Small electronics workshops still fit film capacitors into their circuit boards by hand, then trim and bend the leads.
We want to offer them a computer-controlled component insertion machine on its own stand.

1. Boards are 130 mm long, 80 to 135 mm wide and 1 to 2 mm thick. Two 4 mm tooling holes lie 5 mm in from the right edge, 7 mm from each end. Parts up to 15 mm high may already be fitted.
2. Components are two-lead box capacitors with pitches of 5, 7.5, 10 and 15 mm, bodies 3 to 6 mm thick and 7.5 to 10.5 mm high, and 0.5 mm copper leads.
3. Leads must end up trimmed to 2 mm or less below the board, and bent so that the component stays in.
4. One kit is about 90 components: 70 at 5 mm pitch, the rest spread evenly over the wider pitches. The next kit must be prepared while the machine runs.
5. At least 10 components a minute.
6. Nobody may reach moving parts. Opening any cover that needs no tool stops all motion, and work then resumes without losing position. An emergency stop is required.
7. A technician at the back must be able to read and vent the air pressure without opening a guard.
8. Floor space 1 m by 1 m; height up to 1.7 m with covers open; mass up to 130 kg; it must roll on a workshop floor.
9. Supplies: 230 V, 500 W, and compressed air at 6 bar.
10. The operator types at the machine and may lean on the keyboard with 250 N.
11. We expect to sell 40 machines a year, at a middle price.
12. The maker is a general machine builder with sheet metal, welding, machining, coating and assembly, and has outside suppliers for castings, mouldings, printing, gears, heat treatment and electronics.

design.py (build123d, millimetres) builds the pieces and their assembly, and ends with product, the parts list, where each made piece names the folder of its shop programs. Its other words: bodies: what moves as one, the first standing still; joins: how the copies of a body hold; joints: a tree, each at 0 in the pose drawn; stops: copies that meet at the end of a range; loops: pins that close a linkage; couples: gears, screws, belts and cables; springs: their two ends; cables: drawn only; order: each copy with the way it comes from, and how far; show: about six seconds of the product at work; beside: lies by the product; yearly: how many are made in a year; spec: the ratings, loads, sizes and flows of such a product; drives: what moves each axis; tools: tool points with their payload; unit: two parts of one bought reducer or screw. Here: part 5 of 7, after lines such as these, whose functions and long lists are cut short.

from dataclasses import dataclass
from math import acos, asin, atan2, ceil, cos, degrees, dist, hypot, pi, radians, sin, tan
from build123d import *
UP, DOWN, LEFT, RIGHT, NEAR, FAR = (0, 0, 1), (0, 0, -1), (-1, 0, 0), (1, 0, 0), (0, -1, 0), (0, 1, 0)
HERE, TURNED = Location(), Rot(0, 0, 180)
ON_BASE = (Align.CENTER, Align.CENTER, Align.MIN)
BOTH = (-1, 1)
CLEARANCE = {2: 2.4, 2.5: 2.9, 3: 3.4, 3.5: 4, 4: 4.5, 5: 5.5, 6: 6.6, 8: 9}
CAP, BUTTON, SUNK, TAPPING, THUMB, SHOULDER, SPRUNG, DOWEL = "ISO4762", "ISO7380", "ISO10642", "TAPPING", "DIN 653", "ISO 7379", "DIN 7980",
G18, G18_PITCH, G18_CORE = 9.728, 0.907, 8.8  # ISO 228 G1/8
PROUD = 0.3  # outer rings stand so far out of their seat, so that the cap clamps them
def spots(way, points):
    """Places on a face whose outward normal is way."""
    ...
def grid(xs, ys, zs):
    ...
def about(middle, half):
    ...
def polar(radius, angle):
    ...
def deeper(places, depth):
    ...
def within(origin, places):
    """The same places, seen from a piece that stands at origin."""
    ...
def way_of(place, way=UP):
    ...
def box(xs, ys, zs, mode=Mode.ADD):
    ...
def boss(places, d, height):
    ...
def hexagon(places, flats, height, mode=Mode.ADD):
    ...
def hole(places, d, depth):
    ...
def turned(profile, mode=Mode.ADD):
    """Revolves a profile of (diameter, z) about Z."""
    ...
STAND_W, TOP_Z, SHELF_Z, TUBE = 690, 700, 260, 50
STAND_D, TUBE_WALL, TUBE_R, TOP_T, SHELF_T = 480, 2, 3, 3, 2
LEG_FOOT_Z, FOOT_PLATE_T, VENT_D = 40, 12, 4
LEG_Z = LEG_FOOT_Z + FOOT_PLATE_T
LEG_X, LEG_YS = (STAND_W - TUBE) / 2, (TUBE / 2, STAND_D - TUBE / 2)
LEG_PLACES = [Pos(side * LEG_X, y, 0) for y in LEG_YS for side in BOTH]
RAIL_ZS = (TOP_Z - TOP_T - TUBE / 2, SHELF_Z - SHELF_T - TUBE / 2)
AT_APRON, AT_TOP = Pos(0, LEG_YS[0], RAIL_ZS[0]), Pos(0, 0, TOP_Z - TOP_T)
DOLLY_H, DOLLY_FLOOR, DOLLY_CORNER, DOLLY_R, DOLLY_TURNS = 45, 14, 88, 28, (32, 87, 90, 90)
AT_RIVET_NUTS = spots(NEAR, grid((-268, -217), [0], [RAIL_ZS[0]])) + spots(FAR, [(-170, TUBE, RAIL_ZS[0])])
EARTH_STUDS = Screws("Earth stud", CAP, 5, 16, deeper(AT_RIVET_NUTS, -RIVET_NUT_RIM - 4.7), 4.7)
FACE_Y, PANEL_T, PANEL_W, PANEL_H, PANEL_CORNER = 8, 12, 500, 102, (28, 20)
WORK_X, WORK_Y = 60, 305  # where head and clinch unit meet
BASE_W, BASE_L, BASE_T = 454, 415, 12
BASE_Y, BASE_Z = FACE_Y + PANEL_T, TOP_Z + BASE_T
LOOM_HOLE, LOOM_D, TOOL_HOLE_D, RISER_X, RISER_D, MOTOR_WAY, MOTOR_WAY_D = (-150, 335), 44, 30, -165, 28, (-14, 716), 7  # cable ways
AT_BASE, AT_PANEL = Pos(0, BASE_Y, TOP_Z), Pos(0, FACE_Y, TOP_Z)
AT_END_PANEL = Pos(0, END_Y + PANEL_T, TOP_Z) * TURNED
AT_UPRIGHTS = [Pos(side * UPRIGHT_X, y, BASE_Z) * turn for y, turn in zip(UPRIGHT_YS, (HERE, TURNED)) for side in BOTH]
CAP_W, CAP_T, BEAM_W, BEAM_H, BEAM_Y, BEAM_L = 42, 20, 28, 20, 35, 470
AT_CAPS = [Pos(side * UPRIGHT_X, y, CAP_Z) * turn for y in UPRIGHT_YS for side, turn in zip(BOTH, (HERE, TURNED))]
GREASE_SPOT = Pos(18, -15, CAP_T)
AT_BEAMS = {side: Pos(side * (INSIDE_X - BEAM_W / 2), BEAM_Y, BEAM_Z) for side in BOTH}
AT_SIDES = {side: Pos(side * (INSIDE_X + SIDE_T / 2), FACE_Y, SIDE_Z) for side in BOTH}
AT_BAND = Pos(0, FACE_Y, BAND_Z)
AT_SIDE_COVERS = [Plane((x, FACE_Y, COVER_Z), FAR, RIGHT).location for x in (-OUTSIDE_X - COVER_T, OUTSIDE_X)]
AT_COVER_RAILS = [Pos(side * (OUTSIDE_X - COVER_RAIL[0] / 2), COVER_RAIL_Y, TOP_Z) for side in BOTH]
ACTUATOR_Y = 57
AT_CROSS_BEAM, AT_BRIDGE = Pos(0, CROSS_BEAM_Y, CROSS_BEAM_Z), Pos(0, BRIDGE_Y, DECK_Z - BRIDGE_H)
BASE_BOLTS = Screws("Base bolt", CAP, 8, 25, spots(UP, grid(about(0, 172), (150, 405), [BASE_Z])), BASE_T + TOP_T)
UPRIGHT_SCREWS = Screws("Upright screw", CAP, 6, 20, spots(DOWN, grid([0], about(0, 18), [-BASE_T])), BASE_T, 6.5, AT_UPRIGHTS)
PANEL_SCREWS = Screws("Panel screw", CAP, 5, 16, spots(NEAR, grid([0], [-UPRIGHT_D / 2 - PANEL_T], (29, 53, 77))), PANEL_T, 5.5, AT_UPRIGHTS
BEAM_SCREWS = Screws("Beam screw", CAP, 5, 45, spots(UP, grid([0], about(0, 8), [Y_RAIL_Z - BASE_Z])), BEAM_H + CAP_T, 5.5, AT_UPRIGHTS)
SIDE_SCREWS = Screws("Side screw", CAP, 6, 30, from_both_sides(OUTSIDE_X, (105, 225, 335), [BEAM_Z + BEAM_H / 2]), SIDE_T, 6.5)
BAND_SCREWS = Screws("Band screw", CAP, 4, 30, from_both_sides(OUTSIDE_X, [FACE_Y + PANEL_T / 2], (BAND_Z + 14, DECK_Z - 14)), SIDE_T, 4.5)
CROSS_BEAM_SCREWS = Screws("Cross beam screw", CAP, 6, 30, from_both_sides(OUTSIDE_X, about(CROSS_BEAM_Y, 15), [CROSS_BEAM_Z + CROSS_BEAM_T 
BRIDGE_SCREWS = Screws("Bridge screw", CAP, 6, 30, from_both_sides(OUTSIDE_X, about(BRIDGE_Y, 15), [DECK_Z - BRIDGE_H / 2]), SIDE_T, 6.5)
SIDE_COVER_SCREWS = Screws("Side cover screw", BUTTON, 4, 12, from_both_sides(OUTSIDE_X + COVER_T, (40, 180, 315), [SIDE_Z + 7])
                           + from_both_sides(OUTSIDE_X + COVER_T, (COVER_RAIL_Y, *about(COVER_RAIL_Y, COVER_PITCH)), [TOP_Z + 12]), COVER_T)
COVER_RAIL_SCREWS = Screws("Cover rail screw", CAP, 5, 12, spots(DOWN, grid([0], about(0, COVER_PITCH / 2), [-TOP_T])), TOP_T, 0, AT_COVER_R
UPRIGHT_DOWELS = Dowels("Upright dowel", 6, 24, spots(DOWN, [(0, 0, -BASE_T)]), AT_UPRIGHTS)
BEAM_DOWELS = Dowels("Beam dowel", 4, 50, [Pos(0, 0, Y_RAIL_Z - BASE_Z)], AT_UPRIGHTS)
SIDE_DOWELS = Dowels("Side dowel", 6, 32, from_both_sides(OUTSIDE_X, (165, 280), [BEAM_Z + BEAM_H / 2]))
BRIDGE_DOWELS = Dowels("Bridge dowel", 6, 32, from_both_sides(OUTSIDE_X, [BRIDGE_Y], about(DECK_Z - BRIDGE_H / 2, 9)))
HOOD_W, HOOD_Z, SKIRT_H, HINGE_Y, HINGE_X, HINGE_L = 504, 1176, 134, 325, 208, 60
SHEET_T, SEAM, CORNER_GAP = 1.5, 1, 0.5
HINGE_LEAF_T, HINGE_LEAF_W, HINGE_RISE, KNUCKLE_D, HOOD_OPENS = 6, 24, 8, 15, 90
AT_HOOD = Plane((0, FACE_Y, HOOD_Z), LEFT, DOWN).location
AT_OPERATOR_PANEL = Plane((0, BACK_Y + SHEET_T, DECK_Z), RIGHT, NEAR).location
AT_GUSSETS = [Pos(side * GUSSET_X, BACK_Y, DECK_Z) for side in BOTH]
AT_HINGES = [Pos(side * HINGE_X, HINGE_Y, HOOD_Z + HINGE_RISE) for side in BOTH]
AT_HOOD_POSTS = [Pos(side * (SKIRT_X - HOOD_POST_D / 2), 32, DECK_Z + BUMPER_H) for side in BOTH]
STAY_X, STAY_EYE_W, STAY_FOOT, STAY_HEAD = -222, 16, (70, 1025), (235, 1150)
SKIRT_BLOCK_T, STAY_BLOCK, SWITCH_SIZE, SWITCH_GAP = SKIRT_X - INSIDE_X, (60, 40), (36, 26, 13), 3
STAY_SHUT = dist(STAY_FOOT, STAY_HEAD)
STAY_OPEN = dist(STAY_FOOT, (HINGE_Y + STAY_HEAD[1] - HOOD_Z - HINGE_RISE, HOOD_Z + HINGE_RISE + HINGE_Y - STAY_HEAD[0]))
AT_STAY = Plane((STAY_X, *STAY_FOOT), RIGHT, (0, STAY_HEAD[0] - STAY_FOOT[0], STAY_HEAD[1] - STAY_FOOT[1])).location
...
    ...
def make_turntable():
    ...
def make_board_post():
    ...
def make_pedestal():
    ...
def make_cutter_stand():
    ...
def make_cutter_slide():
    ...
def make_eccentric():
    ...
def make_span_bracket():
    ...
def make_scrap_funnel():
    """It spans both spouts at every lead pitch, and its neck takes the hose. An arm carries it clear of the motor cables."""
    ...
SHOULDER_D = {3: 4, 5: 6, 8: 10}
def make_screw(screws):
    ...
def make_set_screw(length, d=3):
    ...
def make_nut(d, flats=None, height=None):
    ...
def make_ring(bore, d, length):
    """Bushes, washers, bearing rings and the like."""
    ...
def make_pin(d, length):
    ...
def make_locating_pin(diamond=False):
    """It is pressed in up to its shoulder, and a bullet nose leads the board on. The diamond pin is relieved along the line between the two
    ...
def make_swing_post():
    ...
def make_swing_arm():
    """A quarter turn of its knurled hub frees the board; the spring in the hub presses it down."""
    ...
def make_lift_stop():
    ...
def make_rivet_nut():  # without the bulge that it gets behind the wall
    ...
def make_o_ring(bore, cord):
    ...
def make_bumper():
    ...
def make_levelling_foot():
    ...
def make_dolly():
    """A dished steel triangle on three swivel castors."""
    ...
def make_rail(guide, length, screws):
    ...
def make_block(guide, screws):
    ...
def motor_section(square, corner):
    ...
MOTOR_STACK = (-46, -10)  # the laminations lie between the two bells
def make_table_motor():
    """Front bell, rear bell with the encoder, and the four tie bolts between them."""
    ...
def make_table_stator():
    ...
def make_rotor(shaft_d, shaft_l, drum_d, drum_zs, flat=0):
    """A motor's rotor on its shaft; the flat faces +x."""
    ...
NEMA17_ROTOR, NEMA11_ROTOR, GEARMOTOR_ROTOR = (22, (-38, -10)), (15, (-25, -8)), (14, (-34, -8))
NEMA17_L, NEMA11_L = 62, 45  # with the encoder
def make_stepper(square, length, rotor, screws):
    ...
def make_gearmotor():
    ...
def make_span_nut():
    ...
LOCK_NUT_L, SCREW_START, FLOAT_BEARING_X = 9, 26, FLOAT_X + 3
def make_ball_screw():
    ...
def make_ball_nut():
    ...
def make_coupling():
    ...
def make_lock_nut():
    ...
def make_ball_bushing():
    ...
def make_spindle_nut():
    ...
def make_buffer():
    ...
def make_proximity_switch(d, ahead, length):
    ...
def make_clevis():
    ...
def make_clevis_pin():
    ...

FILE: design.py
def make_e_clip():
    with BuildPart() as part:
        with BuildSketch():
            Circle(5.5)
            Circle(2.5, mode=Mode.SUBTRACT)
            Rectangle(8, 4.1, align=(Align.MIN, Align.CENTER), mode=Mode.SUBTRACT)
        extrude(amount=0.7)
    return part.part


def make_reed_switch():
    with BuildPart() as part:
        box((BARREL_D / 2 + 0.1, POST_CIRCLE), about(0, 5), about(0, 7))
        boss([Pos(POST_CIRCLE, 0, -4)], POST_D + 3, 8)
        hole([Pos(POST_CIRCLE, 0, 7)], POST_D, 14)
    return part.part


def make_ram_cylinder():
    with BuildPart() as part:
        extrude(motor_section(29, 2), RAM_CYLINDER_L)
        boss(spots(RIGHT, grid([14.5], [0], RAM_PORT_ZS)), 9, 12)  # flow controls
        hole([Pos(0, 0, 12)], RAM_ROD_D + 0.05, 12)
        hole([Pos(0, 0, 12 + RAM_CYLINDER_STROKE + 8)], 16, RAM_CYLINDER_STROKE + 8)
        RAM_CYLINDER_SCREWS.tap(AT_RAM_CYLINDER)
    return part.part


def make_ram_piston():
    with BuildPart() as part:
        boss([Pos(0, 0, -RAM_ROD_OUT)], RAM_ROD_D, RAM_ROD_OUT + 12 + RAM_CYLINDER_STROKE)
        boss([Pos(0, 0, 12 + RAM_CYLINDER_STROKE)], 15.95, 8)
        RAM_ROD_SCREW.tap(AT_RAM_CYLINDER)
    return part.part


def make_stop_bush():
    (collar_d, collar_h), bore, d = STOP_COLLAR, CLEARANCE[RAM_STOP_SCREW.size], STOP_BUSH_D + PRESS
    foot = collar_h - STOP_BUSH_L
    with BuildPart() as part:
        turned([(bore, foot), (d - 0.6, foot), (d, foot + 1), (d, 0), (collar_d, 0), (collar_d, collar_h), (bore, collar_h)])
    return part.part


def make_plunger():
    with BuildPart() as part:
        boss([Pos(0, 0, -PLUNGER_L)], PLUNGER_D, PLUNGER_L)
        hole([HERE], PLUNGER_PIN_D + 0.05, 2)
        hole([Pos(0, 0, -2)], 3.45, 6 + PLUNGER_STROKE)
    return part.part


def make_plunger_pin():
    d, top = PLUNGER_PIN_D, PLUNGER_STROKE
    with BuildPart() as part:
        turned([(0, -8), (3.4, -8), (3.4, -2), (d, -2), (d, top - 0.4), (d - 0.8, top), (0, top)])
    return part.part


SLIDER_L = 6


def make_gripper():
    with BuildPart() as part:
        box(about(0, GRIPPER_W / 2), about(0, 11.5), (6, GRIPPER_H))
        box(about(0, 6), about(0, 14.5), (0, 6))
        for side in BOTH:
            box(about(0, 3), sorted((side * (JAW_YS[0] - JAW_SPARE), side * (JAW_YS[0] + SLIDER_L + JAW_STROKE))), (0, 4), Mode.SUBTRACT)
        hole([Pos(0, 0, GRIPPER_H)], HUB_PILOT[0], HUB_PILOT[1] + 0.5)
        hole([Pos(HUB_WAY_X, 0, GRIPPER_H)], HUB_WAY_D, 6)
        HUB_SCREWS.tap(AT_GRIPPER)
        STEM_GUIDE_SCREWS.tap(AT_GRIPPER)
    return part.part


def make_jaw():
    with BuildPart() as part:
        box(about(0, 2.97), (JAW_YS[0], JAW_YS[0] + SLIDER_L), (0, 3.97))
        box(about(0, 2.97), JAW_YS, (-0.5, 0))
        box(about(0, JAW_W / 2), JAW_YS, (-JAW_L, -0.5))
        FINGER_SCREWS.clear(AT_JAWS[0])
        FINGER_DOWELS.ream(AT_JAWS[0], 0)
    return part.part

def make_circuit_board():
    with BuildPart() as part:
        with BuildSketch():
            with Locations((0, BOARD_YS[0])):
                Rectangle(BOARD_W, BOARD_YS[1] - BOARD_YS[0], align=(Align.CENTER, Align.MIN))
            with Locations(*[(x + k * LEAD_PITCH, y) for x, y in BOARD_SITES for k in (0, 1)], CROSS_SITE, (CROSS_SITE[0], CROSS_SITE[1] + LEAD_PITCH)):
                Circle(LEAD_HOLE / 2, mode=Mode.SUBTRACT)
        extrude(amount=BOARD_T)
        hole(deeper(DATUM_SPOTS, -BOARD_T), DATUM_D + 0.05, BOARD_T)
    return part.part


LEAD_SPOTS = [Pos(x, 0, -LEAD_L) for x in (0, LEAD_PITCH)]


def make_capacitors(kind, leads=0, places=(0,)):
    """One part, or the row in a lane, whose parts touch and are drawn as one"""
    xs = [-k * kind.length for k in places]
    with BuildPart() as part:
        with BuildSketch():
            with Locations(*[(x + kind.pitch / 2, 0) for x in xs]):
                RectangleRounded(kind.length, kind.width, 0.5)
        extrude(amount=kind.height)
        if leads:
            boss([Pos(x + lead, 0, -leads) for x in xs for lead in (0, kind.pitch)], LEAD_D, leads)
    return part.part


def make_row(lane, first=0):
    kind, count = LANES[lane]
    return make_capacitors(kind, LEAD_L, range(first, count))


def make_lead():
    with BuildPart() as part:
        boss([HERE], LEAD_D, LEAD_L)
    return part.part


def hinge_leaf(side, knuckles):
    box(about(0, HINGE_L / 2), sorted((side * (KNUCKLE_D / 2 + 0.3), side * HINGE_LEAF_W)), (-HINGE_RISE, HINGE_LEAF_T - HINGE_RISE))
    for start, end in knuckles:
        boss([Pos(start, 0, 0) * ALONG], KNUCKLE_D, end - start)
        box((start, end), sorted((side * SEAM, side * (KNUCKLE_D / 2 + 1))), (-HINGE_RISE, 0))


def make_hinge_leaf():
    with BuildPart() as part:
        hinge_leaf(-1, [(-HINGE_L / 2, -12), (12, HINGE_L / 2)])
        hole(spots(RIGHT, [(HINGE_L / 2, 0, 0)]), 6, HINGE_L)
        HOOD_HINGE_SCREWS.clear(AT_HINGES[0])
    return part.part


def make_hinge_base(stop=False):
    with BuildPart() as part:
        hinge_leaf(1, [(-12, 12)])
        boss([Pos(-HINGE_L / 2, 0, 0) * ALONG], 6, HINGE_L)
        if stop:
            box(about(0, 11), (HINGE_LEAF_T - HINGE_RISE, 4), (4, 12))
        else:
            hole([Pos(0, 0, KNUCKLE_D / 2)], 6, 2)  # the friction screw
        PANEL_HINGE_SCREWS.clear(AT_HINGES[0])
    return part.part


STAY_TUBE_L = 180


def stay_eye(z):
    boss([Pos(0.1 - STAY_EYE_W / 2, 0, z) * ALONG], 14, STAY_EYE_W - 0.2)
    hole(spots(RIGHT, [(STAY_EYE_W, 0, z)]), SHOULDER_D[5], 2 * STAY_EYE_W)


def make_stay_tube():
    with BuildPart() as part:
        turned([(0, 5), (7, 5), (7, 24), (15, 26), (15, STAY_TUBE_L), (6.05, STAY_TUBE_L), (6.05, STAY_TUBE_L - 6), (12, STAY_TUBE_L - 6), (12, 30), (0, 30)])
        stay_eye(0)
    return part.part


def make_stay_rod():
    piston = STAY_TUBE_L - 6 - (STAY_OPEN - STAY_SHUT)
    with BuildPart() as part:
        turned([(0, piston - 6), (11.95, piston - 6), (11.95, piston), (6, piston), (6, STAY_SHUT - 5), (0, STAY_SHUT - 5)])
        stay_eye(STAY_SHUT)
    return part.part


def make_unit(xs, ys, zs, screws, at):
    """A plain housing with the threads of its fixing screws."""
    with BuildPart() as part:
        box(xs, ys, zs)
        fillet(part.edges(), 1)
        hole(deeper(within(at, screws.faces()), screws.grip), screws.size, screws.depth)
    return part.part


def make_hood_switch():
    """The switch and its magnet have the same case."""
    with BuildPart() as part:
        Box(*SWITCH_SIZE, align=ON_BASE)
        fillet(part.edges().filter_by(Axis.Z), 2)
        SWITCH_SCREWS.clear(AT_HOOD_SWITCH)
    return part.part


def make_tie_mount():
    with BuildPart() as part:
        Box(*TIE_MOUNT, align=(Align.CENTER, Align.CENTER, Align.MAX))
        with Locations(*grid(about(0, 5.5), [0], [-TIE_MOUNT[2] / 2])):
            Box(2, TIE_MOUNT[1], 5, mode=Mode.SUBTRACT)
        TIE_MOUNT_SCREWS.tap(AT_TIE_MOUNTS[0], TIE_MOUNT[2])
    return part.part


def make_cable_clamp(width, height):
    with BuildPart() as part:
        with BuildSketch():
            RectangleRounded(width + 8, height + 8, height / 2 + 3.9)
            with Locations((0, CLAMP_REACH / 2)):
                SlotCenterToCenter(CLAMP_REACH, 12, rotation=90)
            RectangleRounded(width, height, height / 2 - 0.1, mode=Mode.SUBTRACT)
        extrude(amount=CLAMP_T)
        hole(CLAMP_SCREWS.pattern, CLEARANCE[CLAMP_SCREWS.size], CLAMP_T)
    return part.part


SPINDLE_WAYS = [polar(6.8, angle) for angle in (70, 115, 180, 245, 290)]


def make_spindle_grommet():
    with BuildPart() as part:
        with BuildSketch():
            Circle(SPINDLE_BORE / 2 + 0.15)  # squeezed into the bore
            Circle(HOSE_D / 2, mode=Mode.SUBTRACT)
            with Locations(*SPINDLE_WAYS):
                Circle(1.5, mode=Mode.SUBTRACT)
        extrude(amount=10)
    return part.part


def make_button(head_d, head_h):
    """Head on the panel's face, contact block behind it."""
    with BuildPart() as part:
        turned([(0, -38), (21, -38), (21, -12), (22, -12), (22, 0), (29, 0), (29, 5), (24, 7), (24, head_h - 8), (head_d, head_h - 7), (head_d, head_h - 3), (head_d - 8, head_h), (0, head_h)])
    return part.part


def make_data_socket():
    with BuildPart() as part:
        turned([(0, -24), (21, -24), (21, -12), (22, -12), (22, 0), (29, 0), (29, 3), (0, 3)])
        box(about(0, 2.6), about(0, 6.3), (-6, 3), Mode.SUBTRACT)  # USB A
    return part.part


def make_knob():
    with BuildPart() as part:
        turned([(0, 0), (14, 0), (12, 10), (25, 15), (25, 19), (19, 22), (0, 22)])
        KNOB_SCREW.tap(AT_KNOB)
    return part.part


def make_keyboard():
    length, width, height = KEYBOARD
    with BuildPart() as part:
        with BuildSketch():
            RectangleRounded(length, width, 6)
        extrude(amount=height)
        with Locations((30, 0, height)):
            with GridLocations(16, 19, 13, 5):
                Box(13, 15, 3, align=ON_BASE)
        with Locations((35 - length / 2, 0, height - 4)):
            Sphere(12.5)
        KEYBOARD_SCREWS.tap(AT_KEYBOARD)
    return part.part


def make_scrap_bin():
    with BuildPart() as part:
        with BuildSketch():
            RectangleRounded(*BIN_SIZE[:2], 8)
        extrude(amount=BIN_SIZE[2])
        offset(amount=-1.5, openings=part.faces().sort_by(Axis.Z)[-1])
    return part.part


def make_monitor():
    """A small tube monitor, tilted on its swivel foot. Rows: distance from the back, width, bottom, top."""
    rows = [(0, 88, 0, 67), (88, 98, -11, 74), (104, 110, -14, 80), (134, 124, -18, 94), (160, 126, -20, 94)]
    with BuildPart() as part:
        for y, width, bottom, top in rows:
            with BuildSketch(Plane(MONITOR_CASE * Plane.XZ.offset(-y).location)):
                with Locations((0, (bottom + top) / 2)):
                    RectangleRounded(width, top - bottom, 7)
        loft(ruled=True)
        fillet(part.faces().sort_by(Axis(MONITOR_CASE.position, way_of(MONITOR_CASE, FAR)))[0].edges(), 4)
        with Locations(MONITOR_CASE * Pos(0, 62, 72)):  # the seam across the top
            Box(80, 1, 2, mode=Mode.SUBTRACT)
        with BuildSketch(Plane(MONITOR_CASE * Plane.XZ.offset(-160).location)):  # screen
            with Locations((0, 42)):
                RectangleRounded(106, 80, 10)
        extrude(amount=4, mode=Mode.SUBTRACT)
        with Locations(*[MONITOR_CASE * Pos(side * (44 + y / 17.6), y, 17 - y / 16) for side in BOTH for y in range(12, 88, 9)]):  # vents
            Box(5, 4, 9, mode=Mode.SUBTRACT)
        with Locations(*[MONITOR_CASE * Pos(side * 60, 96, 72) for side in BOTH]):  # a shoulder on each side of the hump leads to a screw well
            Box(30, 52, 30, align=ON_BASE, mode=Mode.SUBTRACT)
        hole([MONITOR_CASE * spot for spot in spots(NEAR, grid(about(0, 51), [122], [77]))], 7, 14)
        turned([(0, 0), (56, 0), (56, 7), (34, 12), (34, 22), (50, 40), (0, 40)])
        MONITOR_SCREWS.tap(AT_MONITOR)
    return part.part


def make_lead_plug():
    with BuildPart() as part:
        turned([(4, -24), (6, -24), (10, -15), *groove(10, 8, 0, 2), (10, 15), (6, 24), (4, 24)])
    return part.part


def make_spare_plug():
    width, length, height = SPARE_PLUG
    with BuildPart() as part:
        Box(*SPARE_PLUG, align=ON_BASE)
        chamfer(part.edges().filter_by(Axis.Z).group_by(Axis.Y)[-1], 7)
        fillet(part.edges().filter_by(Plane.XY).group_by(Axis.Z)[-1], 2)
        boss(spots(FAR, [(0, length / 2, height / 2)]), 8, 8)
        box(about(0, width / 2 - 3), (-length / 2 - 5, -length / 2), about(height / 2, 4))
    return part.part


def fitting_stem(d, length, flats, height):
    boss([Pos(0, 0, -length)], d, length)
    hexagon([HERE], flats, height)


def make_elbow(d, length, flats, height, reach, bore):
    """A push-in elbow whose tube leaves toward +x."""
    axis = Pos(0, 0, height - flats * 0.45)
    with BuildPart() as part:
        fitting_stem(d, length, flats, 3)
        boss([HERE], flats * 0.92, height)
        boss([axis * ALONG], flats * 0.8, reach)
        hole([axis], bore, height + length)
        hole([axis * Pos(reach, 0, 0) * ALONG], bore, reach + bore / 2 - 0.2)
    return part.part


def make_straight_fitting(d, length, flats, height, bore):
    with BuildPart() as part:
        fitting_stem(d, length, flats, height / 2)
        boss([HERE], flats - 1, height)
        hole([Pos(0, 0, height)], bore, height + length)
    return part.part


def make_flow_control():
    with BuildPart() as part:
        boss([Pos(0, 0, -4)], 5, 4)
        turned([(0, 0), (8, 0), (8, 5), (10, 5), (10, 18), (5, 18), (5, 22), (9, 22), (9, 27), (0, 27)])
        boss([Pos(0, 0, 11) * ALONG], 8, 13)
        hole([Pos(0, 0, 12)], 2.5, 16)
        hole([Pos(13, 0, 11) * ALONG], 2.5, 13)
    return part.part


def make_silencer():
    """A brass elbow on a long nipple; its sintered plug points at the motor."""
    bend = Pos(0, 0, 39)
    with BuildPart() as part:
        boss([Pos(0, 0, -5.5)], G18, 5.5)
        boss([HERE], 12, 30)
        with Locations(bend):
            Box(15, 15, 18)
        fillet(part.edges().filter_by_position(Axis.Z, 31, 49), 3)
        boss([bend * ALONG], 13, 13)
        hole([bend], 5, 45)
        hole([bend * Pos(13, 0, 0) * ALONG], 4, 14)
    return part.part


SHUT_OFF_L = 36


def make_shut_off_valve():
    """Its knob shuts off the supply and vents the machine, and takes a padlock."""
    with BuildPart() as part:
        fitting_stem(G18, 5, 14, 4)
        box(about(0, 11), (-8.5, 22), (3, SHUT_OFF_L))
        boss(spots(FAR, [(0, 22, 20)]), 22, 14)
        hole(spots(RIGHT, [(12, 30, 20)]), 7, 24)
        hole([Pos(0, 0, SHUT_OFF_L)], G18, PORT_DEPTH)
        hole([Pos(0, 0, SHUT_OFF_L)], 5, SHUT_OFF_L + 5)
    return part.part


def make_bleed_valve():
    with BuildPart() as part:
        fitting_stem(G18, 5, 11, 7)
        boss([HERE], 9, 22)
    return part.part


def make_bleed_knob():
    with BuildPart() as part:
        turned([(0, 22), (15, 22), (16, 24), (16, 32), (13, 35), (0, 35)])
    return part.part


def make_gauge_elbow():
    with BuildPart() as part:
        fitting_stem(G18, 5, 13, 4)
        box((-7, 17), about(0, 7), (12, 27))
        boss([HERE], 11, 13)
        hole([Pos(17, 0, 20) * ALONG], G18, 8)
        hole([Pos(17, 0, 20) * ALONG], 4, 19)
        hole([Pos(0, 0, 20)], 3.8, 25)
    return part.part


def make_gauge():
    with BuildPart() as part:
        fitting_stem(G18, 6, 14, 7)
        turned([(0, 7), (24, 7), (41, 11), (41, 32), (37, 32), (37, 30), (0, 30)])
    return part.part


def make_gauge_dial():
    with BuildPart() as part:
        boss([Pos(0, 0, 30)], 37, 1)
        with Locations(*[Rot(0, 0, angle) * Pos(15, 0, 31) for angle in range(-45, 226, 27)]):
            Box(4, 0.8, 0.6, mode=Mode.SUBTRACT)
        with Locations(Rot(0, 0, 200) * Pos(4, 0, 31)):
            Box(18, 1.5, 1.4)
    return part.part


def make_regulator():
    """Filter-regulator and regulator side by side on one bracket; the three tubes leave toward the wall."""
    (back, front), middle, bar = REGULATOR_ZS, sum(REGULATOR_ZS) / 2, STIFFENER_Z - REGULATOR_Z
    with BuildPart() as part:
        box(about(0, 55), about(bar, 9), (0, 10))
        box(about(0, 8), (12, bar), (0, middle))
        box(about(0, 45), about(0, 15), REGULATOR_ZS)
        boss(spots(FAR, grid(REGULATOR_XS, [15], [middle])), 28, 42)  # knobs
        bowl = spots(NEAR, [(REGULATOR_XS[0], -15, middle)])
        boss(bowl, 32, 60)
        boss(bowl, 10, 74)  # drain
        boss([Pos(-58, 0, middle) * ALONG], 11, 116)
        boss(spots(UP, grid(REGULATOR_PORT_XS, [0], [back - 4])), 13, middle - back + 4)
        hole(within(AT_REGULATOR, AT_REGULATOR_GAUGES), G18, PORT_DEPTH + 1)
        hole(deeper(REGULATOR_SCREWS.pattern, REGULATOR_SCREWS.grip), REGULATOR_SCREWS.size, REGULATOR_SCREWS.depth)
    return part.part


VALVE_XS, VALVE_PORT_XS = (-24, -8, 8, 24), (-22, 0, 22)  # pressure switch, dump, lift, ram; 0.5 MPa, 0.2 MPa, exhaust


def make_valve_island():
    with BuildPart() as part:
        box(about(0, 50), about(0, 12), (0, 6))
        box(about(0, 38), about(0, 30), (0, 22))
        for x in VALVE_XS:
            box(about(x, 6.5), (-28, 42), (22, 44))
            boss(spots(UP, grid([x], (-19, -7), [44])), 9, 7)
        boss(spots(NEAR, grid(VALVE_PORT_XS, [-30], [11])), 12, 10)
        VALVE_SCREWS.clear(AT_VALVES)
    return part.part


def make_grommet(d, t):
    with BuildPart() as part:
        turned([(d - 4, -t), (d, -t), (d, 0), (d + 6, 0), (d + 6, 2), (d - 2, 2), (d - 4, 1)])
    return part.part


def make_din_rail():
    half, web = DIN_RAIL_L / 2, DIN_RAIL_W / 2 - 4
    with BuildPart() as part:
        box(about(0, half), about(0, web), (0, DIN_RAIL_H))
        box(about(0, half), about(0, DIN_RAIL_W / 2), (DIN_RAIL_H - DIN_RAIL_T, DIN_RAIL_H))
        box(about(0, half), about(0, web - DIN_RAIL_T), (DIN_RAIL_T, DIN_RAIL_H), Mode.SUBTRACT)
        DIN_RAIL_SCREWS.clear(AT_DIN_RAIL)
    return part.part


def make_module(width, height, depth, screws=None, fins=0):
    """A supply, drive or relay in the case, with its terminal blocks in front. Without screws, it has a foot for the rail."""
    with BuildPart() as part:
        box(about(0, width / 2), about(0, height / 2), (0, depth))
        for y in about(0, height / 4):
            box(about(0, min(width / 2 - 4, 30)), about(y, height / 8), (depth, depth + TERMINAL_H))
        for k in range(fins):
            box((-width / 2, 4 - width / 2), about(0, height / 2), about(8 + 7 * k, 2), Mode.SUBTRACT)
        if screws:
            hole(deeper(screws.pattern, screws.grip), screws.size, screws.depth)
        else:
            for half, floor, roof in ((height / 2, 0, 3), (DIN_RAIL_W / 2 - 2, 0, DIN_RAIL_H), (DIN_RAIL_W / 2, DIN_RAIL_H - DIN_RAIL_T, DIN_RAIL_H)):
                box(about(0, width / 2), about(0, half), (floor, roof), Mode.SUBTRACT)
    return part.part


def make_fan():
    """It stands behind the wall, with its guard rings in front of the blades."""
    with BuildPart() as part:
        with BuildSketch():
            RectangleRounded(60, 60, 4)
            Circle(28.5, mode=Mode.SUBTRACT)
        extrude(amount=-25)
        with BuildSketch():
            for r in (25, 20, 15):
                Circle(r)
                Circle(r - 1.5, mode=Mode.SUBTRACT)
            Rectangle(58, 2)
            Rectangle(2, 58)
        extrude(amount=-2)
        boss([Pos(0, 0, -22)], 24, 22)
        with Locations(*[Rot(0, 0, 360 * k / 7) * Pos(19, 0, -13) * Rot(40, 0, 0) for k in range(7)]):
            Box(16, 14, 1)
        hole(FAN_SCREWS.pattern, 4, 10)
    return part.part


def make_inlet():
    with BuildPart() as part:
        box(about(0, 25), about(0, 29), (0, 3))
        with BuildSketch():
            RectangleRounded(INLET_HOLE[0] - 0.5, INLET_HOLE[1] - 0.5, 2)
        extrude(amount=-38)
        box(about(0, 11), (-21, -5), (-10, 3), Mode.SUBTRACT)  # IEC 60320 C14
        box(about(0, 9), (8, 20), (3, 6))  # main switch
        INLET_SCREWS.clear(AT_INLET)
    return part.part


ENTRY_WAYS = [(x, y) for y in range(-24, 25, 12) for x in range(-33, 34, 11)]


def loom_ways():
    """A contact insert for each cable; the cable is drawn through it"""
    with Locations(*ENTRY_WAYS):
        Circle(4, mode=Mode.SUBTRACT)


def make_cable_entry():
    with BuildPart() as part:
        with BuildSketch():
            RectangleRounded(ENTRY_HOLE[0] + 14, ENTRY_HOLE[1] + 28, 5)
            loom_ways()
        extrude(amount=SOCKET_T)
        ENTRY_SCREWS.clear(AT_ENTRY)
        LOOM_PLUG_SCREWS.tap(AT_ENTRY, SOCKET_T)
    return part.part


def make_loom_plug():
    with BuildPart() as part:
        for width, length in ((ENTRY_HOLE[0] + 14, PLUG_FLANGE_T), (ENTRY_HOLE[0] - 1, PLUG_L)):
            with BuildSketch():
                RectangleRounded(width, ENTRY_HOLE[1] + 2, 5)
                loom_ways()
            extrude(amount=length)
        LOOM_PLUG_SCREWS.clear(AT_LOOM_PLUG)
    return part.part


def make_earth_bar():
    with BuildPart() as part:
        Box(*EARTH_BAR, align=ON_BASE)
        boss(spots(UP, grid(EARTH_WAYS, [0], [EARTH_BAR[2]])), 6, 2)
        CASE_EARTH.tap(AT_EARTH_BAR, EARTH_BAR[2])
    return part.part


def make_hex_key():
    with BuildPart() as part:
        boss([Pos(0, 0, 2) * ALONG], 4, 45)
        boss([Pos(43, -2, 2) * Rot(-90, 0, 0)], 3.98, 18)
    return part.part


# ================================================================ Assembly
def nuts_for(screws):
    return [place * Rot(180, 0, 0) for place in deeper(screws.faces(), screws.grip)]


AT_SHUT_OFF = AT_MANIFOLD * Plane(INLET_PORT.position, NEAR, LEFT).location
AT_ELBOWS = [AT_SHUT_OFF * Pos(0, 0, SHUT_OFF_L), AT_MANIFOLD * Plane(OUTLET_PORT.position, FAR, RIGHT).location]
AT_FLOW_CONTROL = AT_END_CAP * Plane(CAP_PORT.position, DOWN, RIGHT).location
MAGNET_HOME = BARREL_L - CUSHION_T - PISTON_L + PISTON_MAGNET_Z
AT_REEDS = [AT_BARREL * Rot(0, 0, turn) * Pos(0, 0, z) for turn, z in zip((135, 45), (MAGNET_HOME, MAGNET_HOME - LIFT))]
AT_CLEVIS_PINS = [at * Pos(CLEVIS_W / 2, 0, 0) * Rot(0, -90, 0) for at in AT_CLEVISES]
AT_THRUST_BEARINGS = [drive * Pos(BEARING_X + k * BEARING_W, 0, 0) * ALONG for drive in DRIVES for k in (0, 1)]
AT_FLOAT_BEARINGS = [drive * Pos(FLOAT_BEARING_X, 0, 0) * ALONG for drive in DRIVES]
AT_SPINDLE_BEARINGS = [AT_SPINDLE * Pos(0, 0, -z) for z in (BEARING_SPREAD, SPINDLE_BEARING_W - PROUD)]
AT_GEARMOTORS = [unit * at for unit in CUTTERS for at in (AT_SWEEP_MOTOR, AT_HEIGHT_MOTOR)]
AT_SENSORS = [drive * spot for drive in DRIVES for spot in SENSOR_SPOTS]
AT_CRANK_BEARINGS = [at * Pos(0, 0, wall - CRANK_BEARING_W) for at, wall in zip(AT_GEARMOTORS, (SLIDE_T, STAND_T) * 2)]
AT_EARTH_WASHERS = [*deeper([AT_COVER_STUD, AT_FRONT_STUD], -CASE_T), *deeper(nuts_for(CASE_EARTH), TOOTHED_WASHER_T)]
AT_SLEEVES = [*spots(FAR, [(MOTOR_WAY[0], FACE_Y, MOTOR_WAY[1])]), *deeper([AT_PANEL_WAY], (PANEL_T + SHEET_T) / 2)]
AT_SPAN_STATOR = AT_SPAN_MOTOR * Rot(0, 0, 90)
DOOR_SCREW_SETS = (DOOR_HINGE_SCREWS, DOOR_MAGNET_SCREWS, GUARD_HINGE_SCREWS, DOOR_SWITCH_SCREWS)
FILLED_SITES = BOARD_SITES[:3]
AT_GAUGES = [AT_GAUGE, *AT_REGULATOR_GAUGES]

if __name__ == "__main__":
    def each(places, piece):
        return [place * piece for place in places]

    def fitted(screws):
        if screws.kind == DOWEL:
            return each(deeper(screws.places, screws.length), make_pin(screws.size, screws.length))
        return each(screws.places, make_screw(screws))

    assembly = Compound(children=[
        *each([at * Rot(0, 0, turn) for at, turn in zip(LEG_PLACES, DOLLY_TURNS)], make_dolly()),  # Dolly
        *each([at * Pos(0, 0, DOLLY_FLOOR) for at in LEG_PLACES], make_levelling_foot()),  # Levelling foot
        *each([at * Pos(0, 0, LEG_FOOT_Z - 6) for at in LEG_PLACES], make_nut(12, 18, 6)),  # Foot nut
        *each([at * Pos(0, 0, LEG_FOOT_Z) for at in LEG_PLACES], make_foot_plate()),  # Foot plate
        *each([at * Pos(0, 0, LEG_Z) for at in LEG_PLACES], make_leg()),  # Leg
        AT_APRON * make_apron_rail(),  # Apron rail-1
        *each([Pos(0, y, z) for y in LEG_YS for z in RAIL_ZS][1:], make_cross_rail()),  # Cross rail
        *each([Pos(side * LEG_X, STAND_D / 2, z) * Rot(0, 0, 90) for side in BOTH for z in RAIL_ZS], make_side_rail()),  # Side rail
        Pos(0, 0, SHELF_Z - SHELF_T) * make_shelf(),  # Shelf-1
        AT_TOP * make_stand_top(),  # Stand top-1
        *each(AT_RIVET_NUTS, make_rivet_nut()),  # Rivet nut
        *fitted(EARTH_STUDS),  # Earth stud
        *each(deeper(EARTH_STUDS.places, EARTH_STUDS.grip), make_nut(5)),  # Earth nut
        AT_BASE * make_base_plate(),  # Base plate-1
        Pos(*LOOM_HOLE, BASE_Z) * make_grommet(LOOM_D, BASE_T),  # Grommet-1
        *fitted(BASE_BOLTS),  # Base bolt
        *each(nuts_for(BASE_BOLTS), make_nut(8)),  # Base nut
        *each(AT_UPRIGHTS, make_upright()),  # Upright
        *fitted(UPRIGHT_SCREWS),  # Upright screw
        *fitted(UPRIGHT_DOWELS),  # Upright dowel
        AT_PANEL * make_lower_panel(),  # Lower panel-1
        *each(AT_SLEEVES, make_ring(5.5, MOTOR_WAY_D, PANEL_T)),  # Cable sleeve
        AT_END_PANEL * make_end_panel(),  # End panel-1
        *fitted(PANEL_SCREWS),  # Panel screw
        *each(AT_CAPS, make_upright_cap()),  # Upright cap
        AT_CAPS[0] * GREASE_SPOT * make_straight_fitting(6, 6, 10, 26, 2),  # Grease nipple-1
        AT_BEAMS[-1] * make_left_beam(),  # Left beam-1
        AT_BEAMS[1] * make_right_beam(),  # Right beam-1
        *fitted(BEAM_SCREWS),  # Beam screw
        *fitted(BEAM_DOWELS),  # Beam dowel
        AT_SIDES[-1] * make_left_side_plate(),  # Left side plate-1
        AT_SIDES[1] * make_right_side_plate(),  # Right side plate-1
        *fitted(SIDE_SCREWS),  # Side screw
        *fitted(SIDE_DOWELS),  # Side dowel
        AT_BAND * make_band(),  # Band-1
        *fitted(BAND_SCREWS),  # Band screw
        AT_CROSS_BEAM * make_cross_beam(),  # Cross beam-1
        *fitted(CROSS_BEAM_SCREWS),  # Cross beam screw
        AT_BRIDGE * make_bridge(),  # Bridge-1

        *fitted(BRIDGE_SCREWS),  # Bridge screw
        *fitted(BRIDGE_DOWELS),  # Bridge dowel
        *each(AT_SIDE_COVERS, make_side_cover()),  # Side cover
        *fitted(SIDE_COVER_SCREWS),  # Side cover screw
        *each(AT_COVER_RAILS, make_cover_rail()),  # Cover rail
        *fitted(COVER_RAIL_SCREWS),  # Cover rail screw
        AT_PANES * make_left_pane(),  # Left pane-1
        AT_PANES * make_right_pane(),  # Right pane-1
        *fitted(PANE_TOP_SCREWS),  # Pane top screw
        *fitted(PANE_SCREWS),  # Pane screw
        *fitted(PANE_END_SCREWS),  # Pane end screw
        *each(nuts_for(PANE_SCREWS) + nuts_for(PANE_END_SCREWS), make_nut(4)),  # Pane nut
        AT_FLOOR * make_guard_floor(),  # Guard floor-1
        *each(AT_FLOOR_WAYS, make_grommet(TUBE_WAY_D, FLOOR_T)),  # Floor grommet
        AT_RISER_WAY * make_grommet(RISER_WAY_D, FLOOR_T),  # Riser grommet-1
        *each(AT_STRIPS, make_guard_strip()),  # Guard strip
        *fitted(STRIP_SCREWS),  # Guard strip screw
        AT_ROD_SLEEVE * make_rod_sleeve(),  # Rod sleeve-1
        *fitted(ROD_SLEEVE_SCREWS),  # Rod sleeve screw

        AT_HOOD * make_hood(),  # Hood-1
        *each(AT_HINGES, make_hinge_leaf()),  # Hinge leaf
        *each(AT_HINGES, make_hinge_base()),  # Hinge base
        *fitted(HOOD_HINGE_SCREWS),  # Hood hinge screw
        *each(nuts_for(HOOD_HINGE_SCREWS), make_nut(4)),  # Hood hinge nut
        *fitted(PANEL_HINGE_SCREWS),  # Panel hinge screw
        *each(nuts_for(PANEL_HINGE_SCREWS)[1:3], make_nut(4)),  # Panel hinge nut
        *each(AT_HOOD_POSTS, make_hood_post()),  # Hood post
        *each(AT_HOOD_POSTS, make_bumper()),  # Hood bumper
        *fitted(HOOD_POST_SCREWS),  # Hood post screw
        *fitted(SKIRT_SCREWS),  # Skirt screw
        AT_STAY_BLOCK * make_stay_block(),  # Stay block-1
        *fitted(STAY_BLOCK_SCREWS),  # Stay block screw
        AT_STAY * make_stay_tube(),  # Stay tube-1
        AT_STAY * make_stay_rod(),  # Stay rod-1
        *fitted(STAY_SCREWS),  # Stay screw
        AT_MAGNET_BLOCK * make_magnet_block(),  # Magnet block-1
        *fitted(MAGNET_BLOCK_SCREWS),  # Magnet block screw
        AT_HOOD_MAGNET * make_hood_switch(),  # Hood magnet-1
        AT_HOOD_SWITCH * make_hood_switch(),  # Hood switch-1
        *fitted(SWITCH_SCREWS),  # Hood switch screw
        AT_WORK_LIGHT * make_unit(about(0, 25), about(0, 24), (-14, 0), LIGHT_SCREWS, AT_WORK_LIGHT),  # Work light-1
        *fitted(LIGHT_SCREWS),  # Light screw
        *each(AT_GUSSETS, make_gusset()),  # Gusset
        *fitted(GUSSET_SCREWS),  # Gusset screw
        AT_OPERATOR_PANEL * make_operator_panel(),  # Operator panel-1
        *fitted(OPERATOR_SCREWS),  # Operator panel screw
        *each(AT_TIE_MOUNTS, make_tie_mount()),  # Tie mount
        *fitted(TIE_MOUNT_SCREWS),  # Tie mount screw
        AT_MONITOR_ARM * make_monitor_arm(),  # Monitor arm-1
        *fitted(ARM_SCREWS),  # Arm screw
        *each(nuts_for(ARM_SCREWS), make_nut(5)),  # Arm nut
        AT_MONITOR * make_monitor(),  # Monitor-1
        *fitted(MONITOR_SCREWS),  # Monitor screw
        *each(AT_LEAD_PLUGS, make_lead_plug()),  # Lead plug
        *each(AT_SPARE_PLUGS, make_spare_plug()),  # Spare plug

        AT_TABLE_GUARD * make_table_guard(),  # Table guard-1
        *each(AT_GUARD_SIDES, make_guard_side()),  # Guard side
        *fitted(TABLE_GUARD_SCREWS),  # Table guard screw
        AT_DOOR * make_guard_door(),  # Guard door-1
        *each(AT_DOOR_PADS, make_door_pad()),  # Door pad
        *each(AT_DOOR_HINGES, make_hinge_leaf()),  # Door hinge leaf
        *each(AT_DOOR_HINGES, make_hinge_base(stop=True)),  # Door hinge base
        AT_DOOR_MAGNET * make_hood_switch(),  # Door magnet-1
        AT_DOOR_SWITCH * make_hood_switch(),  # Door switch-1
        *fitted(DOOR_HINGE_SCREWS),  # Door hinge screw
        *fitted(DOOR_MAGNET_SCREWS),  # Door magnet screw
        *fitted(GUARD_HINGE_SCREWS),  # Guard hinge screw
        *fitted(DOOR_SWITCH_SCREWS),  # Door switch screw
        *each([place for screws in DOOR_SCREW_SETS for place in nuts_for(screws)], make_nut(4)),  # Door nut
        AT_KNOB * make_knob(),  # Door knob-1
        *fitted(KNOB_SCREW),  # Knob screw
        AT_STOP_BUTTON * make_button(40, 30),  # Stop button-1
        *each(AT_PUSH_BUTTONS, make_button(22, 16)),  # Push button
        *each(AT_DATA_SOCKETS, make_data_socket()),  # Data socket
        *each(deeper(AT_CONTROLS, SHEET_T + 6), make_ring(22, 28, 6)),  # Button nut
        AT_DESK * make_keyboard_shelf(),  # Keyboard shelf-1
        AT_STIFFENER * make_wall_stiffener(),  # Wall stiffener-1
        *fitted(DESK_SCREWS),  # Keyboard shelf screw
        *each(nuts_for(DESK_SCREWS), make_nut(5)),  # Keyboard shelf nut
        AT_KEYBOARD * make_keyboard(),  # Keyboard-1
        *fitted(KEYBOARD_SCREWS),  # Keyboard screw

        *each(AT_Y_RAILS, make_rail(HG15, BEAM_L, Y_RAIL_SCREWS)),  # Y rail
        *fitted(Y_RAIL_SCREWS),  # Y rail screw
        *fitted(Y_RAIL_PINS),  # Y rail pin
        *each(AT_Y_BLOCKS, make_block(HG15, Y_BLOCK_SCREWS)),  # Y block
        AT_STAGE * make_y_stage(),  # Y stage-1
        *fitted(Y_BLOCK_SCREWS),  # Y block screw
        AT_STAGE_CLAMP * make_cable_clamp(22, 6),  # Stage cable clamp-1
        AT_RISER_CLAMP * make_cable_clamp(RISER_D, RISER_D),  # Riser cable clamp-1
        *fitted(CLAMP_SCREWS),  # Cable clamp screw
        AT_Y_ARM * make_y_arm(),  # Y arm-1
        *fitted(Y_ARM_SCREWS),  # Y arm screw
        Y_DRIVE * AT_HOUSING * make_y_nut_housing(),  # Y nut housing-1
        *fitted(Y_HOUSING_SCREWS),  # Y housing screw
        *each(AT_X_RAILS, make_rail(MGN12, X_RAIL_L, X_RAIL_SCREWS)),  # X rail
        *fitted(X_RAIL_SCREWS),  # X rail screw
        *fitted(X_RAIL_PINS),  # X rail pin
        *each(AT_X_BLOCKS, make_block(MGN12, X_BLOCK_SCREWS)),  # X block
        AT_FRAME * make_x_frame(),  # X frame-1
        *fitted(X_BLOCK_SCREWS),  # X block screw
        X_DRIVE * AT_HOUSING * make_x_nut_housing(),  # X nut housing-1
        *fitted(X_HOUSING_SCREWS),  # X housing screw
        X_DRIVE * make_x_motor_mount(),  # X motor mount-1
        *fitted(X_MOUNT_SCREWS),  # X mount screw
        AT_GUARD * make_screw_guard(),  # Screw guard-1
        *fitted(GUARD_SCREWS),  # Guard screw
        *each([drive * ALONG for drive in DRIVES], make_table_motor()),  # Table motor
        *each([drive * ALONG for drive in DRIVES], make_table_stator()),  # Table motor stator
        *each([drive * ALONG for drive in DRIVES], make_rotor(SHAFT_D, 21, 36, MOTOR_STACK)),  # Table motor rotor
        *fitted(MOTOR_SCREWS),  # Table motor screw
        *each([drive * Pos(9, 0, 0) * ALONG for drive in DRIVES], make_coupling()),  # Coupling
        *each([drive * AT_THRUST for drive in DRIVES], make_thrust_block()),  # Thrust block
        *each(AT_THRUST_BEARINGS, make_ring(12.6, BEARING_D, BEARING_W)),  # Thrust bearing outer
        *each(AT_THRUST_BEARINGS, make_ring(JOURNAL_D, 12.5, BEARING_W)),  # Thrust bearing inner
        *each([drive * AT_THRUST_CAP for drive in DRIVES], make_thrust_cap()),  # Thrust cap
        *fitted(THRUST_CAP_SCREWS),  # Thrust cap screw
        *each([drive * Pos(BEARING_X - LOCK_NUT_L, 0, 0) * ALONG for drive in DRIVES], make_lock_nut()),  # Screw lock nut
        *each([drive * ALONG for drive in DRIVES], make_ball_screw()),  # Ball screw
        *each([drive * AT_HOUSING * ALONG for drive in DRIVES], make_ball_nut()),  # Ball nut
        *fitted(NUT_SCREWS),  # Ball nut screw
        *each([drive * AT_FLOAT for drive in DRIVES], make_float_block()),  # Float block
        *each(AT_FLOAT_BEARINGS, make_ring(12.6, BEARING_D, BEARING_W)),  # Float bearing outer
        *each(AT_FLOAT_BEARINGS, make_ring(JOURNAL_D, 12.5, BEARING_W)),  # Float bearing inner
        *fitted(BLOCK_SCREWS),  # Bearing block screw
        *each([drive * spot for drive in DRIVES for spot in BUFFER_SPOTS], make_buffer()),  # Buffer
        *each(AT_SENSORS, make_proximity_switch(8, SENSOR_AHEAD, SENSOR_L)),  # Limit switch
        *each(AT_SENSORS, make_nut(8, 13, 4)),  # Limit switch nut
        AT_BOARD_RAIL * make_board_rail(),  # Board rail-1
        AT_DATUM_RAIL * make_datum_rail(),  # Datum rail-1
        *fitted(BOARD_RAIL_SCREWS),  # Board rail screw
        *fitted(DATUM_RAIL_DOWELS),  # Datum rail dowel
        AT_BOARD * DATUM_SPOTS[0] * make_locating_pin(),  # Datum pin-1
        AT_BOARD * DATUM_SPOTS[1] * make_locating_pin(diamond=True),  # Diamond pin-1
        AT_BOARD * make_circuit_board(),  # Circuit board-1
        *each(AT_SWING_CLAMPS, make_swing_post()),  # Clamp post
        *each(AT_SWING_CLAMPS, make_swing_arm()),  # Clamp arm
        AT_BED_REST * make_bed_rest(),  # Bed rest-1
        *fitted(BED_REST_SCREWS),  # Bed rest screw
        AT_BOARD * make_cassette_bed(),  # Cassette bed-1
        AT_CASSETTE * make_cassette(),  # Cassette-1
        *fitted(CASSETTE_PINS),  # Cassette pin
        *fitted(CASSETTE_SCREWS),  # Cassette screw
        *each(AT_FOLLOWERS, make_follower()),  # Follower
        *each([at * COIL_SPOT * Pos(-COIL_W / 2, 0, 0) * ALONG for at in AT_FOLLOWERS], make_ring(COIL_D - 1, COIL_D, COIL_W)),  # Follower spring
        AT_ROWS[0] * make_row(0, first=1),  # Started row-1
        AT_ROWS[1] * make_row(1),  # Thin row-1
        *each(AT_ROWS[2:9], make_row(2)),  # Capacitor row
        AT_ROWS[9] * make_row(9),  # Narrow row-1
        *each(AT_ROWS[10:12], make_row(10)),  # Medium row
        *each(AT_ROWS[12:], make_row(12)),  # Long row
        *each([AT_BOARD * Pos(*at, BOARD_T) for at in FILLED_SITES], make_capacitors(PART, BOARD_T + LEAD_LENGTH)),  # Fitted capacitor
        AT_HELD_PART * make_capacitors(THIN_PART),  # Held capacitor-1
        *each([AT_HELD_PART * spot for spot in LEAD_SPOTS], make_lead()),  # Capacitor lead

        AT_HANGER * make_hanger(),  # Hanger-1
        *fitted(HANGER_SCREWS),  # Hanger screw
        *each(deeper(POST_SCREWS.faces(), POST_SCREWS.grip), make_short_post()),  # Short post
        *fitted(POST_SCREWS),  # Post screw
        AT_CYLINDER_HEAD * make_cylinder_head(),  # Cylinder head-1
        AT_CYLINDER_HEAD * HEAD_PORT * make_elbow(5, 4, 8, 12, 14, 2.5),  # Head elbow-1
        AT_BARREL * make_barrel(),  # Barrel-1
        AT_BARREL * Pos(0, 0, BARREL_RING_Z) * make_o_ring(35.5, 1.5),  # Barrel ring-1
        *each(deeper(TIE_SCREWS.faces(), TIE_SCREWS.grip), make_tie_post()),  # Tie post
        *fitted(TIE_SCREWS),  # Tie screw
        AT_END_CAP * make_end_cap(),  # End cap-1
        AT_END_CAP * make_ring(ROD_D, BUSH_D, BUSH_L),  # Rod bush-1
        AT_END_CAP * Pos(0, 0, PLATE_T + 1) * make_o_ring(11.5, 2),  # Rod seal-1
        AT_FLOW_CONTROL * make_flow_control(),  # Flow control-1
        *each([AT_END_CAP * Pos(0, 0, CAP_RING_Z), AT_PISTON * Pos(0, 0, PISTON_RING_Z)], make_o_ring(28.5, 2)),  # Bore ring
        AT_PISTON * make_piston(),  # Piston-1
        AT_PISTON * Pos(0, 0, PISTON_MAGNET_Z - 2) * make_ring(25, 31, 4),  # Piston magnet-1
        AT_PISTON * Pos(0, 0, PISTON_L) * make_ring(12.5, 18, CUSHION_T),  # Piston cushion-1
        AT_PISTON * Pos(0, 0, -ROD_L) * make_piston_rod(),  # Piston rod-1
        *each(AT_REEDS, make_reed_switch()),  # Reed switch
        AT_GUIDE * make_rod_guide(),  # Rod guide-1
        AT_GUIDE * Pos(0, ACTUATOR_Y - BASE_Y, GUIDE_ARM[0]) * make_ring(ROD_D, BUSH_D, GUIDE_ARM[1] - GUIDE_ARM[0]),  # Guide bush-1
        *fitted(GUIDE_SCREWS),  # Rod guide screw
        *each(AT_CLEVISES, make_clevis()),  # Clevis
        *each(AT_CLEVIS_PINS, make_clevis_pin()),  # Clevis pin
        *each([at * Pos(0, 0, CLEVIS_W + 0.125) * Rot(0, 0, 180) for at in AT_CLEVIS_PINS], make_e_clip()),  # Clevis clip
        AT_LIFT_STOP * make_lift_stop(),  # Lift stop-1
        Pos(WORK_X, ACTUATOR_Y, BASE_Z) * make_nut(6, 10, 3),  # Lift stop nut-1
        AT_LEVER * make_lever(),  # Lever-1

        AT_LEVER * Pos(0, 0, -LEVER_BUSH_L / 2) * make_ring(LEVER_PIVOT_D, LEVER_BUSH_D, LEVER_BUSH_L),  # Lever bush-1
        *fitted(LEVER_PIVOT),  # Lever pivot
        AT_LEVER_POST * make_lever_post(),  # Lever post-1
        *fitted(LEVER_POST_SCREWS),  # Lever post screw

        AT_ROD_FOOT * make_rod_foot(),  # Rod foot-1
        *fitted(ROD_FOOT_SCREWS),  # Rod foot screw
        *fitted(ROD_FOOT_DOWELS),  # Rod foot dowel
        *each([AT_ROD_FOOT * Pos(0, y, 0) for _, y in LIFT_RODS], make_pin(LIFT_ROD_D, LIFT_ROD_L)),  # Lift rod
        *each([AT_ROD_FOOT * spot for spot in deeper(ROD_SETS, 1)], make_set_screw(8, 5)),  # Rod set screw
        AT_CARRIAGE * make_carriage(),  # Carriage-1
        *each(AT_BUSHINGS, make_ball_bushing()),  # Ball bushing
        *fitted(BUSHING_SCREWS),  # Bushing screw
        *fitted(CLEVIS_SCREW),  # Clevis screw
        *each(AT_SPINDLE_BEARINGS, make_ring(28.9, SPINDLE_BEARING_D, SPINDLE_BEARING_W)),  # Spindle bearing outer
        *each(AT_SPINDLE_BEARINGS, make_ring(SPINDLE_D, 28.8, SPINDLE_BEARING_W)),  # Spindle bearing inner
        AT_SPINDLE_BEARINGS[0] * Pos(0, 0, SPINDLE_BEARING_W) * make_bearing_spacer(),  # Bearing spacer-1
        AT_SPINDLE_BEARINGS[0] * Pos(0, 0, SPINDLE_BEARING_W) * make_inner_spacer(),  # Inner spacer-1
        AT_SPINDLE_CAP * make_spindle_cap(),  # Spindle cap-1
        *fitted(SPINDLE_CAP_SCREWS),  # Spindle cap screw
        AT_SPINDLE * make_spindle(),  # Spindle-1
        AT_CARRIAGE * Pos(0, 0, -1) * make_nut_collar(),  # Nut collar-1
        AT_CARRIAGE * Pos(0, 0, -1 - SPINDLE_NUT_H) * make_spindle_nut(),  # Spindle nut-1
        AT_CARRIAGE * HOME_SPOT * make_proximity_switch(5, HOME_AHEAD, HOME_L),  # Turn home switch-1
        AT_CARRIAGE * HOME_SPOT * make_nut(5, 8, 2.5),  # Home switch nut-1
        AT_SPINDLE * Pos(0, 0, 1 - SPINDLE_TAIL) * make_spindle_grommet(),  # Spindle grommet-1
        AT_TURN_MOTOR * make_stepper(42, NEMA17_L, NEMA17_ROTOR, TURN_MOTOR_SCREWS),  # Turn motor-1
        AT_TURN_MOTOR * PINION_PHASE * make_rotor(SMALL_SHAFT_D, 24, *NEMA17_ROTOR, 16),  # Turn motor rotor-1
        *fitted(TURN_MOTOR_SCREWS),  # Turn motor screw
        AT_PINION * make_turn_pinion(),  # Turn pinion-1
        AT_PINION * PINION_SET * make_set_screw(6),  # Pinion set screw-1
        AT_PINION_GUARD * make_pinion_guard(),  # Pinion guard-1
        *fitted(PINION_GUARD_SCREWS),  # Pinion guard screw
        AT_WHEEL * make_turn_wheel(),  # Turn wheel-1
        AT_TURNTABLE * make_turntable(),  # Turntable-1
        *fitted(TURNTABLE_SCREWS),  # Turntable screw
        ON_TURNTABLE * make_scrap_funnel(),  # Scrap funnel-1
        *fitted(FUNNEL_SCREWS),  # Funnel screw
        AT_BIN * make_scrap_bin(),  # Scrap bin-1
        *each(AT_BOARD_POSTS, make_board_post()),  # Board post
        *each(AT_PLUNGERS, make_plunger()),  # Plunger
        *each(AT_PLUNGERS, make_plunger_pin()),  # Plunger pin
        *each(deeper(AT_PLUNGERS, PLUNGER_OUT), make_nut(PLUNGER_D, 8, 2.5)),  # Plunger nut
        AT_PEDESTAL * make_pedestal(),  # Pedestal-1
        *fitted(FIXED_STAND_SCREWS),  # Fixed stand screw
        *fitted(FIXED_STAND_DOWELS),  # Fixed stand dowel
        AT_SPAN_RAIL * make_rail(MGN12, SPAN_RAIL_L, SPAN_RAIL_SCREWS),  # Span rail-1
        *fitted(SPAN_RAIL_SCREWS),  # Span rail screw
        *fitted(SPAN_RAIL_PINS),  # Span rail pin
        AT_SPAN_BLOCK * make_block(MGN12, MOVING_STAND_SCREWS),  # Span block-1
        *fitted(MOVING_STAND_SCREWS),  # Moving stand screw
        *fitted(MOVING_STAND_PINS),  # Moving stand pin
        *each(deeper(SPAN_STOPS, TURNTABLE_T), make_pin(PIN_D, 16)),  # Span stop
        AT_SPAN_MOTOR * make_span_bracket(),  # Span bracket-1
        *fitted(SPAN_BRACKET_SCREWS),  # Span bracket screw
        AT_SPAN_STATOR * make_stepper(28, NEMA11_L, NEMA11_ROTOR, SPAN_MOTOR_SCREWS),  # Span motor-1
        AT_SPAN_MOTOR * make_rotor(SMALL_SHAFT_D, 64, *NEMA11_ROTOR),  # Span screw-1
        AT_SPAN_NUT * make_span_nut(),  # Span nut-1
        *fitted(SPAN_MOTOR_SCREWS),  # Span motor screw
        *fitted(SPAN_NUT_SCREWS),  # Span nut screw
        *each(CUTTERS, make_cutter_stand()),  # Cutter stand
        *each([unit * AT_HEIGHT_RAIL for unit in CUTTERS], make_rail(MGN9, HEIGHT_RAIL_L, HEIGHT_RAIL_SCREWS)),  # Height rail
        *fitted(HEIGHT_RAIL_SCREWS),  # Height rail screw
        *fitted(HEIGHT_RAIL_PINS),  # Height rail pin
        *each([unit * AT_HEIGHT_BLOCK for unit in CUTTERS], make_block(MGN9, SLIDE_SCREWS)),  # Height block
        *each(CUTTERS, make_cutter_slide()),  # Cutter slide
        *fitted(SLIDE_SCREWS),  # Slide screw
        *fitted(SLIDE_PINS),  # Slide pin
        *each(AT_GEARMOTORS, make_gearmotor()),  # Gearmotor
        *each([unit * at for unit in CUTTERS for at in (AT_SWEEP_SHAFT, AT_HEIGHT_SHAFT)], make_rotor(*GEARMOTOR_SHAFT, *GEARMOTOR_ROTOR, 10)),  # Gearmotor shaft
        *each(AT_CRANK_BEARINGS, make_ring(7.1, GEARMOTOR_PILOT - 0.02, CRANK_BEARING_W)),  # Crank bearing outer
        *each(AT_CRANK_BEARINGS, make_ring(GEARMOTOR_SHAFT[0] + 0.01, 7, CRANK_BEARING_W)),  # Crank bearing inner
        *fitted(SWEEP_MOTOR_SCREWS),  # Sweep motor screw
        *fitted(HEIGHT_MOTOR_SCREWS),  # Height motor screw
        *each([unit * at for unit in CUTTERS for at in AT_ECCENTRICS], make_eccentric()),  # Eccentric
        *each([unit * at * ECCENTRIC_SET * Pos(0, 0, -1.5) for unit in CUTTERS for at in AT_ECCENTRICS], make_set_screw(10)),  # Eccentric set screw
